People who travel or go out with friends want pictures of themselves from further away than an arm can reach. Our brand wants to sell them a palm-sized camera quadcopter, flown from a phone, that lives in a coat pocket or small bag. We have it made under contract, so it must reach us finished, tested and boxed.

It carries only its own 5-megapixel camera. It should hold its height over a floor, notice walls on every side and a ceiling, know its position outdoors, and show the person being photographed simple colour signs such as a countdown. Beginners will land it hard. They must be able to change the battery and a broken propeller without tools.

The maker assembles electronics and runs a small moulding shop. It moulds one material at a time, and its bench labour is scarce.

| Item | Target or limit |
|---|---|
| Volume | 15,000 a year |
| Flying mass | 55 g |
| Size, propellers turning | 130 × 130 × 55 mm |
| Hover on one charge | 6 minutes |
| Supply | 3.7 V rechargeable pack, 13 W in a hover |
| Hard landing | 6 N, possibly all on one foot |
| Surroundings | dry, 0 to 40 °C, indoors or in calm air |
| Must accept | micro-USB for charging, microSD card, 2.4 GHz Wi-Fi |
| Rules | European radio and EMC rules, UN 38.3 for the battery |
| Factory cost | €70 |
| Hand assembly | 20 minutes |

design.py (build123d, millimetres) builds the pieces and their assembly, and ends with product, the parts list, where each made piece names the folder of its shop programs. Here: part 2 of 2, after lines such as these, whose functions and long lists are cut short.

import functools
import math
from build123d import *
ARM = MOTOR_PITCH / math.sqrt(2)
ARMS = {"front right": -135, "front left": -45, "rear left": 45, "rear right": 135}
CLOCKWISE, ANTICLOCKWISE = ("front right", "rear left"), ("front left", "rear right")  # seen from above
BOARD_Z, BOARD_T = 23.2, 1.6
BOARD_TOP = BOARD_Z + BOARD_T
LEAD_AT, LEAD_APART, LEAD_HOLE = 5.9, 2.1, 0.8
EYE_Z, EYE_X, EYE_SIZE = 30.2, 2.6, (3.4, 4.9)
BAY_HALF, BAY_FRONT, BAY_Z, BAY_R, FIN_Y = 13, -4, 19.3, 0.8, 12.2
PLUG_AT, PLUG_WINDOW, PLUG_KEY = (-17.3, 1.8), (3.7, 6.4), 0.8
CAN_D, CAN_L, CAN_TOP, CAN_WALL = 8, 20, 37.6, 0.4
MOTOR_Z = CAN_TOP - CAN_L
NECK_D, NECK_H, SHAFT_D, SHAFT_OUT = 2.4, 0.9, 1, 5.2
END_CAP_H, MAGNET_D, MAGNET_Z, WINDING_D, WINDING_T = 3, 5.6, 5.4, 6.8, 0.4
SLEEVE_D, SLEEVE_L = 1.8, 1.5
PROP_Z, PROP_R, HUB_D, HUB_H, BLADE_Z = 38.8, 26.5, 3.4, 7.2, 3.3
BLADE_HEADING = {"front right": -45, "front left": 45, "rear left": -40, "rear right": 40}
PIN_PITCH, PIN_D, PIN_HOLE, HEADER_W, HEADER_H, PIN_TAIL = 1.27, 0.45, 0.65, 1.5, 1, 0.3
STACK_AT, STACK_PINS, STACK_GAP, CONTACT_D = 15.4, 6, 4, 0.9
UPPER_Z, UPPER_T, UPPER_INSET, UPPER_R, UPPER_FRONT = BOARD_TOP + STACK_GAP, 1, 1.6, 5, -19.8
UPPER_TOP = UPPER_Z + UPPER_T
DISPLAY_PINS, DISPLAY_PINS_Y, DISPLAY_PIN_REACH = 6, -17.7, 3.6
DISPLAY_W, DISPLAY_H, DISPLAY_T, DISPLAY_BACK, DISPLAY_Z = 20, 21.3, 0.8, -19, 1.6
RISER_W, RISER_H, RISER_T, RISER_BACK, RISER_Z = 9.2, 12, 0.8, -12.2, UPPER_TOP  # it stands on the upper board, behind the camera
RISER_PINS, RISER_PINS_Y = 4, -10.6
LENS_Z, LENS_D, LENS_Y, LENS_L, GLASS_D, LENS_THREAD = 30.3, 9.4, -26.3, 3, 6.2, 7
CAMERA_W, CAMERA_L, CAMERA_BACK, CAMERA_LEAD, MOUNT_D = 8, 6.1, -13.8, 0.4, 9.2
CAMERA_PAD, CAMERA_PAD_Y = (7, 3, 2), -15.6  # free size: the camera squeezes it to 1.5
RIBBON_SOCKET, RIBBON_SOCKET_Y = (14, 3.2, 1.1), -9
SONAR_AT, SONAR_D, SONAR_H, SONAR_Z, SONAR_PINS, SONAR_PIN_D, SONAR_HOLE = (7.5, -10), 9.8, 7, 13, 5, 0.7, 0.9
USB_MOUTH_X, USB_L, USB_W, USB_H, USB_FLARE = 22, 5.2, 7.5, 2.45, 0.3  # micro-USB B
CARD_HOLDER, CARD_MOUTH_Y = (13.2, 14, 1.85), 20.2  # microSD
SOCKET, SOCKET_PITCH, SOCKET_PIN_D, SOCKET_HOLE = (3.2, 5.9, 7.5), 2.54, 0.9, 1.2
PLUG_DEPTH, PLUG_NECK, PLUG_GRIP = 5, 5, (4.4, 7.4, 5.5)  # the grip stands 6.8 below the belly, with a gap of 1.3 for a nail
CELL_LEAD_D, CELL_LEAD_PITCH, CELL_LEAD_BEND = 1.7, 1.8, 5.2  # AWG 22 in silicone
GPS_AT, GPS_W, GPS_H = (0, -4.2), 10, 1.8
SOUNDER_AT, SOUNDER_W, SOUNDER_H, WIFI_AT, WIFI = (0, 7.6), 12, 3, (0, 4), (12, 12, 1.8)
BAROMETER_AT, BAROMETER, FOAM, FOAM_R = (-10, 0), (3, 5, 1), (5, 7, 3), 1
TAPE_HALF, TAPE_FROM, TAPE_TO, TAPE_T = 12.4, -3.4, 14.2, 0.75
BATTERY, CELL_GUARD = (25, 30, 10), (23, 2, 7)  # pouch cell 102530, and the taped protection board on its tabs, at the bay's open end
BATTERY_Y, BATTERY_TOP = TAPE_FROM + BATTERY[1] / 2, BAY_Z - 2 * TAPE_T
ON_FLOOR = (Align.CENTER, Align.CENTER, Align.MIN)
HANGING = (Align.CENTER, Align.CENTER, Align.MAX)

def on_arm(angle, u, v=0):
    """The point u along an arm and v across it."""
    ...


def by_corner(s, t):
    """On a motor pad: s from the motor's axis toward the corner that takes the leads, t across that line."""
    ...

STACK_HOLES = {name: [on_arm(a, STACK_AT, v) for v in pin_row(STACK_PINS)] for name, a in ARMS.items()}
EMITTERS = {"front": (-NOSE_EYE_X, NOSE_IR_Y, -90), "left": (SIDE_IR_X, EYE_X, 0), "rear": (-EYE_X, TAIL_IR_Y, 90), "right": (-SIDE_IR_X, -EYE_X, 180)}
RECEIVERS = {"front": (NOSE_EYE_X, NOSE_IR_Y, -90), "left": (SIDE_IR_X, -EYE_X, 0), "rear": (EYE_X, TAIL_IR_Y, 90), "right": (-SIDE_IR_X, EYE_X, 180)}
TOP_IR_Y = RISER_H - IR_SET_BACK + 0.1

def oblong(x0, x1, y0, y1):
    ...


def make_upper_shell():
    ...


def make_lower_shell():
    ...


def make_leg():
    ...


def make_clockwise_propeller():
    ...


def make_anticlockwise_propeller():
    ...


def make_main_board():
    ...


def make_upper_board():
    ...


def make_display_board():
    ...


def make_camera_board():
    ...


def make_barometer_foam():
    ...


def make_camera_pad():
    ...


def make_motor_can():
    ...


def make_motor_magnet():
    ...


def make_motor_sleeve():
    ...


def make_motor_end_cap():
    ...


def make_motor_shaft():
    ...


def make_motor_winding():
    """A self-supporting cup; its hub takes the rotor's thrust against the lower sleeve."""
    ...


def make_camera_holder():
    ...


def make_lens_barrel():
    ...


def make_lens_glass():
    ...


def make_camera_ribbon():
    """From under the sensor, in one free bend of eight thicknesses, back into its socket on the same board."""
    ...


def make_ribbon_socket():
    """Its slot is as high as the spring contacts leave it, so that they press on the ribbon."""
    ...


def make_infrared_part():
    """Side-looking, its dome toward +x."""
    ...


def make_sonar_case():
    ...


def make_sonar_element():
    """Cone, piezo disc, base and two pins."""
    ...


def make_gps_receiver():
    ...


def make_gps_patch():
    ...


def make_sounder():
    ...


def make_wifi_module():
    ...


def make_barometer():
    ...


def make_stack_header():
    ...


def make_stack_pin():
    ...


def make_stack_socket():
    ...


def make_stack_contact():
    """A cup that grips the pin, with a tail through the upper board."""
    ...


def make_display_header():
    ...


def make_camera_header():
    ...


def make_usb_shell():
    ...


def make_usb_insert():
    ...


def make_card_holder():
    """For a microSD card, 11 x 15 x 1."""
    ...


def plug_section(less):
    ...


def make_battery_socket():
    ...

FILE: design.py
def make_battery_plug():
    with BuildPart() as plug:
        extrude(plug_section(0.95), PLUG_DEPTH - 0.1)
        extrude(plug_section(0), -PLUG_NECK)
        with Locations((0, 0, -PLUG_NECK)):
            Box(*PLUG_GRIP, align=HANGING)
        with Locations((0, 0, -PLUG_NECK - PLUG_GRIP[2])):  # a rim for the fingertips
            Box(PLUG_GRIP[0], PLUG_GRIP[1] + 1.2, 0.8, align=ON_FLOOR)
        with Locations(*[(0, k * SOCKET_PITCH / 2, PLUG_DEPTH) for k in (-1, 1)]):
            Hole(SOCKET_PIN_D / 2 - 0.01, PLUG_DEPTH - 0.5)
    return plug.part


# ---------------------------------------------------------------- bought: battery and its tape
def make_battery():
    with BuildPart() as pack:
        Box(*BATTERY, align=HANGING)
        fillet(pack.edges().filter_by(Axis.Y), 1.5)
        fillet(pack.faces().filter_by(Axis.Y).edges(), 0.8)
        with Locations((0, (BATTERY[1] + CELL_GUARD[1]) / 2, -BATTERY[2] / 2)):
            Box(*CELL_GUARD)
        fillet(pack.faces().sort_by(Axis.Y)[-1].edges(), 0.8)
    return pack.part


def make_tape():
    with BuildPart() as tape:
        with BuildSketch() as cut:
            Polygon(*oblong(-TAPE_HALF, TAPE_HALF, TAPE_FROM, TAPE_TO), align=None)
            chamfer(cut.vertices().group_by(Axis.Y)[-1], 1.4)
        extrude(amount=-TAPE_T)
    return tape.part


def motor_lead(name, k):
    """From the motor's end cap, round under the can, up its own channel 0.4 clear of the leg's rib, and through the pad."""
    a, side = ARMS[name], (1, -1)[k]
    up, out = [0, 0, 1], [*(q - p for p, q in zip(on_arm(a, *by_corner(0, 0)), on_arm(a, *by_corner(1, 0)))), 0]
    at = lambda s, z: [*on_arm(a, *by_corner(s, side * LEAD_APART / 2)), z]
    way = [(at(1.1, MOTOR_Z), [0, 0, -1]), (at(2.85, MOTOR_Z - 1.9), out), (at(4.6, MOTOR_Z), up), (at(LEAD_AT, BOARD_Z), up), (at(LEAD_AT, BOARD_TOP + PIN_TAIL), up)]
    colours = ("red", "blue") if name in CLOCKWISE else ("white", "black")
    return {"d": 0.5, "finish": f"{colours[k]} plastic", "through": [["airframe", p, d] for p, d in way]}


def battery_lead(k):
    """From the plug's back along the pack's side, and round into its rear end: 10 longer than the plug needs to leave its window."""
    x, bend = PLUG_AT[0] + (k - 0.5) * CELL_LEAD_PITCH, CELL_LEAD_BEND + (1 - k) * CELL_LEAD_PITCH
    low, high = BOARD_Z - SOCKET[2] - PLUG_NECK - CELL_LEAD_PITCH / 2 - 0.2, BATTERY_TOP - BATTERY[2] / 2
    end = TAPE_FROM + BATTERY[1] + CELL_GUARD[1]
    back, across, forth = [0, 1, 0], [1, 0, 0], [0, -1, 0]
    way = [([x, PLUG_AT[1] + PLUG_GRIP[1] / 2, low], back), ([x, FIN_Y, low], back), ([x, end + 1.5, high], back),
           ([x + bend, end + 1.5 + bend, high], across), ([x + 2 * bend, end + 1.5, high], forth), ([x + 2 * bend, end, high], forth)]
    return {"d": CELL_LEAD_D, "finish": ("red silicone", "black silicone")[k], "through": [["airframe", p, d] for p, d in way]}


if __name__ == "__main__":
    at_arm = lambda u, z: [Location((*on_arm(a, u), z), (0, 0, a)) for a in ARMS.values()]
    at_rotor = lambda *names: [Location((*on_arm(ARMS[n], ARM), PROP_Z), (0, 0, BLADE_HEADING[n])) for n in names]
    on_upper = lambda places: [Location((x, y, UPPER_TOP), (0, 0, a)) for x, y, a in places.values()]
    motors = at_arm(ARM, MOTOR_Z)
    sonars = [Location((side * SONAR_AT[0], SONAR_AT[1], SONAR_Z), (0, 0, side * 45)) for side in (1, -1)]
    upright = lambda y, z: Location((0, y, z), (90, 0, 0))
    camera, usb = upright(CAMERA_BACK, LENS_Z), Location((USB_MOUTH_X, 0, BOARD_Z))
    looking_up = lambda x: upright(RISER_BACK, RISER_Z) * Location((x, TOP_IR_Y, RISER_T), (0, 0, 90))
    can, magnet, sleeve, end_cap = make_motor_can(), make_motor_magnet(), make_motor_sleeve(), make_motor_end_cap()
    shaft, winding, infrared, tape = make_motor_shaft(), make_motor_winding(), make_infrared_part(), make_tape()
    sonar_case, sonar_element = make_sonar_case(), make_sonar_element()
    header, pin, socket, contact = make_stack_header(), make_stack_pin(), make_stack_socket(), make_stack_contact()

    assembly = Compound(children=[
        Location((0, 0, BOARD_Z)) * make_main_board(),  # Main board-1
        Location((0, 0, UPPER_Z)) * make_upper_board(),  # Upper board-1
        upright(DISPLAY_BACK, DISPLAY_Z) * make_display_board(),  # Display board-1
        upright(RISER_BACK, RISER_Z) * make_camera_board(),  # Camera board-1
        Location() * make_upper_shell(),  # Upper shell-1
        Location() * make_lower_shell(),  # Lower shell-1
        *[place * make_leg() for place in at_arm(ARM, 0)],  # Leg
        *[place * make_clockwise_propeller() for place in at_rotor(*CLOCKWISE)],  # Clockwise propeller
        *[place * make_anticlockwise_propeller() for place in at_rotor(*ANTICLOCKWISE)],  # Anticlockwise propeller
        *[place * can for place in motors],  # Motor can
        *[place * magnet for place in motors],  # Motor magnet
        *[place * Pos(0, 0, z) * sleeve for z in (MAGNET_Z, CAN_L + NECK_H - SLEEVE_L) for place in motors],  # Motor sleeve
        *[place * end_cap for place in motors],  # Motor end cap
        *[place * shaft for place in motors],  # Motor shaft
        *[place * winding for place in motors],  # Motor winding
        camera * make_camera_holder(),  # Camera holder-1
        camera * make_lens_barrel(),  # Lens barrel-1
        camera * make_lens_glass(),  # Lens glass-1
        camera * make_camera_ribbon(),  # Camera ribbon-1
        Location((0, CAMERA_PAD_Y, BOARD_TOP)) * make_camera_pad(),  # Camera pad-1
        Location((0, RIBBON_SOCKET_Y, BOARD_TOP)) * make_ribbon_socket(),  # Ribbon socket-1
        *[place * infrared for place in [*on_upper(EMITTERS), looking_up(-EYE_X)]],  # Infrared emitter
        *[place * infrared for place in [*on_upper(RECEIVERS), looking_up(EYE_X)]],  # Infrared receiver
        *[place * sonar_case for place in sonars],  # Sonar case
        *[place * sonar_element for place in sonars],  # Sonar element
        Location((*GPS_AT, UPPER_TOP)) * make_gps_receiver(),  # GPS receiver-1
        Location((*GPS_AT, UPPER_TOP + GPS_H)) * make_gps_patch(),  # GPS patch-1
        Location((*SOUNDER_AT, UPPER_TOP)) * make_sounder(),  # Sounder-1
        Location((*WIFI_AT, UPPER_Z), (0, 180, 0)) * make_wifi_module(),  # Wi-Fi module-1
        Location((*BAROMETER_AT, UPPER_TOP)) * make_barometer(),  # Barometer-1
        Location((*BAROMETER_AT, UPPER_TOP + BAROMETER[2])) * make_barometer_foam(),  # Barometer foam-1
        *[place * header for place in at_arm(STACK_AT, BOARD_TOP)],  # Stack header
        *[Pos(*at, BOARD_TOP) * pin for row in STACK_HOLES.values() for at in row],  # Stack pin
        *[place * socket for place in at_arm(STACK_AT, UPPER_Z)],  # Stack socket
        *[Pos(*at, UPPER_Z) * contact for row in STACK_HOLES.values() for at in row],  # Stack contact
        Location((0, DISPLAY_PINS_Y, BOARD_Z), (0, 180, 0)) * make_display_header(),  # Display header-1
        Location((0, RISER_PINS_Y, UPPER_TOP)) * make_camera_header(),  # Camera board header-1
        usb * make_usb_shell(),  # USB socket-1
        usb * make_usb_insert(),  # USB insert-1
        Location((0, CARD_MOUTH_Y, BOARD_Z)) * make_card_holder(),  # Card holder-1
        Location((*PLUG_AT, BOARD_Z)) * make_battery_socket(),  # Battery socket-1
        Location((*PLUG_AT, BOARD_Z - SOCKET[2])) * make_battery_plug(),  # Battery plug-1
        Location((0, 0, BAY_Z)) * tape,  # Hook pad-1
        Location((0, 0, BAY_Z - TAPE_T)) * tape,  # Loop pad-1
        Location((0, BATTERY_Y, BATTERY_TOP)) * make_battery(),  # Battery-1
    ])

    BLACK, MASKED = "#2e2f32 plastic", "#1c1c1e plastic"
    LAMINATE = "#86702f plastic"  # the routed edges; the faces carry black solder mask
    MOTOR = "coreless DC motor 8 x 20, 3.7 V 3 W, 45000 rpm, 0.7 ohm, shaft 1 mm"
    CAMERA = "camera module 5 MP, M7 wide-angle lens, 24-way ribbon"
    SONAR = "ultrasonic transducer 40 kHz, 9.8 x 7, pins 5 apart, 1 mW"
    GPS = "GPS module 10 x 10 x 3.8 with patch antenna and standby input, 3 V"
    USB = "micro-USB B socket, surface mount"
    HEADER, STRIP = "pin header 1 x 6, 1.27 mm", "socket strip 1 x 6, 1.27 mm"
    TAPE = "hook-and-loop tape, self-adhesive, die-cut pair"
    bought = lambda name, finish, material, grams: {"bought": name, "finish": finish, "material": material, "grams": grams}
    four = lambda name: [f"{name}-{k}" for k in range(1, 5)]
    pins, contacts = ([f"Stack {part}-{k + 1}" for k in range(len(ARMS) * STACK_PINS)] for part in ("pin", "contact"))
    propellers = ["Clockwise propeller-1", "Anticlockwise propeller-1", "Clockwise propeller-2", "Anticlockwise propeller-2"]
    motor_parts = lambda k: [f"Motor {part}-{k}" for part in ("can", "magnet", "sleeve", "end cap", "shaft", "winding")] + [f"Motor sleeve-{k + 4}"]
    rotors = list(enumerate(ARMS, 1))
    UP, DOWN, FRONT = [0, 0, 1], [0, 0, -1], [0, -1, 0]
    put = lambda copies, way, travel: {"put": copies, "from": way, "travel": travel}
    spin = lambda right_front, left_front, left_rear, right_rear: dict(zip(ARMS, (right_front, left_front, left_rear, right_rear)))

    product = {
        "name": "Nano camera quadcopter",
        "yearly": 15000,
        "pieces": {
            "Main board": {"folder": "main_board", "material": "FR4", "finish": LAMINATE},
            "Upper board": {"folder": "upper_board", "material": "FR4", "finish": MASKED},
            "Display board": {"folder": "display_board", "material": "FR4", "finish": MASKED},
            "Camera board": {"folder": "camera_board", "material": "FR4", "finish": MASKED},
            "Upper shell": {"folder": "upper_shell", "material": "PC-ABS", "finish": BLACK},
            "Lower shell": {"folder": "lower_shell", "material": "PC-ABS", "finish": BLACK},
            "Leg": {"folder": "leg", "material": "PA6", "finish": BLACK},
            "Clockwise propeller": {"folder": "clockwise_propeller", "material": "PA6", "finish": "#36373c plastic"},
            "Anticlockwise propeller": {"folder": "anticlockwise_propeller", "material": "PA6", "finish": "#36373c plastic"},
            "Barometer foam": {"folder": "barometer_foam", "material": "foam", "finish": "dark grey foam"},
            "Camera pad": {"folder": "camera_pad", "material": "foam", "finish": "dark grey foam"},
            "Motor can": bought(MOTOR, "chrome", "steel", 1.6),
            "Motor magnet": bought(MOTOR, "dark grey paint", "neodymium", 1.7),
            "Motor sleeve": bought(MOTOR, "bronze", "sintered bronze", 0.02),
            "Motor end cap": bought(MOTOR, "white plastic", "PA6", 0.1),
            "Motor shaft": bought(MOTOR, "stainless steel", "stainless steel", 0.16),
            "Motor winding": bought(MOTOR, "copper", "copper", 0.6),
            "Camera holder": bought(CAMERA, "black plastic", "PC", 0.4),
            "Lens barrel": bought(CAMERA, "black plastic", "PC", 0.4),
            "Lens glass": bought(CAMERA, "#1b2050 plastic", "glass", 0.1),
            "Camera ribbon": bought(CAMERA, "#c98a2b plastic", "polyimide", 0.03),
            "Ribbon socket": bought("FFC socket, 24 ways at 0.5, 1.1 high", "#e6dfc8 plastic", "LCP", 0.08),
            "Infrared emitter": bought("infrared LED 940 nm, 50 mA 0.075 W, side-looking", "clear", "epoxy", 0.02),
            "Infrared receiver": bought("infrared receiver 940 nm with daylight filter and 38 kHz demodulator, 3 V, side-looking", "black plastic", "epoxy", 0.02),
            "Sonar case": bought(SONAR, "black plastic", "ABS", 0.2),
            "Sonar element": bought(SONAR, "aluminium", "aluminium", 0.35),
            "GPS receiver": bought(GPS, "nickel", "nickel silver", 0.4),
            "GPS patch": bought(GPS, "#b9a0ae plastic", "ceramic", 0.95),
            "Sounder": bought("piezo sounder 12 x 12 x 3, 4 kHz, 3 V", "black plastic", "LCP", 0.4),
            "Wi-Fi module": bought("Wi-Fi module 2.4 GHz, SPI, 3 V 0.5 W, shielded", "nickel", "nickel silver", 0.5),
            "Barometer": bought("barometer MS5611, 3 V", "nickel", "stainless steel", 0.04),
            "Stack header": bought(HEADER, "black plastic", "PA6", 0.015),
            "Stack pin": bought(HEADER, "gold", "brass", 0.007),
            "Stack socket": bought(STRIP, "black plastic", "PA6", 0.035),
            "Stack contact": bought(STRIP, "gold", "brass", 0.014),
            "Display header": bought("right-angle pin header 1 x 6, 1.27 mm", "tin", "brass", 0.07),
            "Camera board header": bought("right-angle pin header 1 x 4, 1.27 mm", "gold", "brass", 0.04),
            "USB socket": bought(USB, "nickel", "stainless steel", 0.2),
            "USB insert": bought(USB, "black plastic", "LCP", 0.05),
            "Card holder": bought("microSD card holder, surface mount", "nickel", "stainless steel", 0.4),
            "Battery socket": bought("battery socket, 2 pins at 2.54, keyed, 9 A, 15 A peak", "black plastic", "PA6", 0.2),  # with its brass pins
            "Battery plug": bought("right-angle battery plug, 2 ways at 2.54, keyed, 9 A, 15 A peak", "black plastic", "PA6", 0.4),  # with its brass contacts
            "Hook pad": bought(TAPE, "black plastic", "PA6", 0.15),
            "Loop pad": bought(TAPE, "black fabric", "fabric", 0.1),
            "Battery": bought("LiPo pouch battery pack 3.7 V 102530, 500 mAh 25C (50C peak), with protection circuit, thermistor and two insulated AWG 22 leads",
                              "black plastic", "pouch cell", 14),
        },
        "bodies": {"airframe": ["Main board-1"],
                   **{f"{name} rotor": [f"Motor shaft-{k}", f"Motor winding-{k}", propellers[k - 1]] for k, name in rotors}},
        "joins": [
            *[["Main board-1", copy, "solder"] for copy in (*pins, "Ribbon socket-1", "Display header-1", "USB socket-1", "Card holder-1",
                                                            "Battery socket-1", "Sonar element-1", "Sonar element-2")],
            *[["Upper board-1", copy, "solder"] for copy in (*contacts, *four("Infrared emitter"), *four("Infrared receiver"), "GPS receiver-1",
                                                             "Sounder-1", "Wi-Fi module-1", "Barometer-1", "Camera board header-1")],
            *[["Camera board-1", copy, "solder"] for copy in ("Camera board header-1", "Infrared emitter-5", "Infrared receiver-5")],
            ["Display board-1", "Display header-1", "solder"],
            *[[*pair, "press"] for pair in zip(contacts, pins)],
            *[[f"Leg-{k}", "Main board-1", "snap"] for k, _ in rotors],
            *[[f"Leg-{k}", f"Motor can-{k}", "press"] for k, _ in rotors],
            *[[propellers[k - 1], f"Motor shaft-{k}", "press"] for k, _ in rotors],
            ["Camera pad-1", "Main board-1", "glue"],  # the camera only lies on it, and is pressed up against the upper shell's cradle
            ["Barometer foam-1", "Barometer-1", "glue"],  # open-cell, with adhesive at its two ends only: air reaches the ports
            ["Lens barrel-1", "Camera holder-1", "glue"],  # screwed in to focus, then locked with a drop of glue
            ["Lens glass-1", "Lens barrel-1", "glue"], ["Camera ribbon-1", "Camera holder-1", "glue"],
            ["Camera ribbon-1", "Ribbon socket-1", "press"],
            *[[f"Sonar case-{k}", f"Sonar element-{k}", "glue"] for k in (1, 2)],  # as the transducers are sold
            ["Upper shell-1", "Lower shell-1", "snap"],
            ["Hook pad-1", "Lower shell-1", "glue"], ["Battery-1", "Loop pad-1", "glue"], ["Battery plug-1", "Battery socket-1", "press"],
        ],
        # Each hinge points the way its rotor turns.
        "joints": [{"name": name, "type": "hinge", "on": "airframe", "moves": f"{name} rotor", "at": [*on_arm(ARMS[name], ARM), CAN_TOP], "axis": DOWN if name in CLOCKWISE else UP}
                   for name in ARMS],
        # At 25000 rpm a propeller takes 1 mNm and lifts 0.2 N; the craft hovers at 21700. The motor gives 0.77 mNm an ampere.
        # Behind 0.07 ohm of cell, plug and fuse, all four reach 26000 rpm (0.22 N each) at 3.7 V, and 28000 (0.25 N) on a full cell.
        "drives": [{"joint": name, "by": [f"Motor can-{k}", f"Motor shaft-{k}"], "rated": 0.001, "peak": 0.003, "speed": 25000 * 6, "brake": False} for k, name in rotors],
        "tools": [{"on": "Lens barrel-1", "at": [0, LENS_Y, LENS_Z], "payload_kg": 0}],
        "balances": True,
        # Rails: the cell, 3.7 V, 3.5 A in a hover and 8 A at most, comes by two AWG 22 leads and the keyed plug (9 A) through a 7 A fuse to VBAT.
        # VBUS, micro-USB, 5 V 0.5 A, feeds the charger, 0.25 A. A diode and a switch then take the load off the cell, so that the charge ends by itself.
        # A TVS array right behind the socket clamps VBUS and both data lines. A divider on VBUS tells the controller that USB is plugged in.
        # The pack's own thermistor lies on the cell, and its protection stops the charge under 0 and over 45 C.
        # VLOGIC, 1.5 A fuse, comes from USB or else from the cell. It feeds +3V0 (step-down converter, 0.5 A), the camera's +2V8 and +1V5 (0.1 A each),
        # and the display's +5V (step-up converter, 0.2 A, limited and switched). On USB, display, camera, Wi-Fi and GPS are put to sleep.
        # Motors 1 to 4: 1.5 A each at full speed, from VBAT by low-side switches Q1 to Q4 (5 A), copper in the struts and two leads inside each leg.
        # Each switch has a shunt that the controller reads in every pulse: it holds the motor to 1.75 A, and stops one that is blocked for 0.2 s.
        # The peak, 4 A a motor or 14 A for all four on the sagging cell, lasts the 1 ms until then; cell (25 A) and plug (15 A) bear it.
        # Camera: ribbon to the controller's video port. Display: +5V and one data line by six bent pins. Transducers, card and USB: on the main board.
        # GPS, Wi-Fi, compass, barometer, sounder and infrared: the four stack headers; the upward pair by the camera board's header.
        # Stop: gate resistors hold the motors off in reset, the watchdog resets the controller, and the plug isolates the craft.
        "cables": [*[motor_lead(name, k) for name in ARMS for k in (0, 1)], battery_lead(0), battery_lead(1)],
        "order": [
            {"put": ["Main board-1"]},
            put(["Ribbon socket-1", *four("Stack header"), *pins], UP, 10),
            put(["USB socket-1", "USB insert-1"], DOWN, 10),
            put(["Card holder-1", "Battery socket-1", "Display header-1"], DOWN, 12),
            *[put([f"Sonar case-{k}", f"Sonar element-{k}"], DOWN, 15) for k in (1, 2)],
            put(["Display board-1"], FRONT, 25),
            put(["Camera pad-1"], UP, 10),
            put(["Camera holder-1", "Lens barrel-1", "Lens glass-1", "Camera ribbon-1"], FRONT, 35),  # the ribbon's socket lies open, and the camera comes to rest on its pad
            {"group": "sensor deck", "steps": [
                {"put": ["Upper board-1"]},
                put(["Wi-Fi module-1", *four("Stack socket"), *contacts], DOWN, 10),
                put([*four("Infrared emitter"), *four("Infrared receiver"), "Sounder-1", "Barometer-1", "Camera board header-1"], UP, 10),
                put(["GPS receiver-1", "GPS patch-1"], UP, 10),
                put(["Barometer foam-1"], UP, 10),
                put(["Camera board-1"], FRONT, 15),
                put(["Infrared emitter-5", "Infrared receiver-5"], FRONT, 15)]},
            put(["@sensor deck"], UP, 20),  # its notch slides down over the camera's bevelled edges
            # Each motor is pressed into its leg on the bench, with the leads laid in their channels; the leads are then led through the pad and soldered on top.
            *[{"group": f"{name} pod", "steps": [{"put": [f"Leg-{k}"]}, put(motor_parts(k), UP, 15)]} for k, name in rotors],
            *[put([f"@{name} pod"], DOWN, 25) for name in ARMS],
            put(["Lower shell-1"], DOWN, 30),
            put(["Upper shell-1"], UP, 25),
            put(["Hook pad-1", "Loop pad-1"], DOWN, 22),  # the pair stands as one unit; in use the pack peels off with its loop pad
            put(propellers, UP, 12),
            put(["Battery-1"], DOWN, 24),
            put(["Battery plug-1"], DOWN, 10),
        ],
        "show": [{"light": True, "seconds": 0.5}, {"move": spin(720, 720, 720, 720), "seconds": 1.5}, {"move": spin(2520, 2520, 2520, 2520), "seconds": 1.5, "steady": True},
                 {"move": spin(3780, 3780, 4320, 4320), "seconds": 1.2, "steady": True}, {"move": spin(5760, 5040, 6120, 5760), "seconds": 1.3, "steady": True}],
        "carries": [{"on": ["Main board-1"], "newtons": 6}],  # a hard landing, at ten times the craft's weight
        "spec": {"grams": 55, "volts": 3.7, "watts": 13, "run_hours": 0.1},  # in a hover
    }
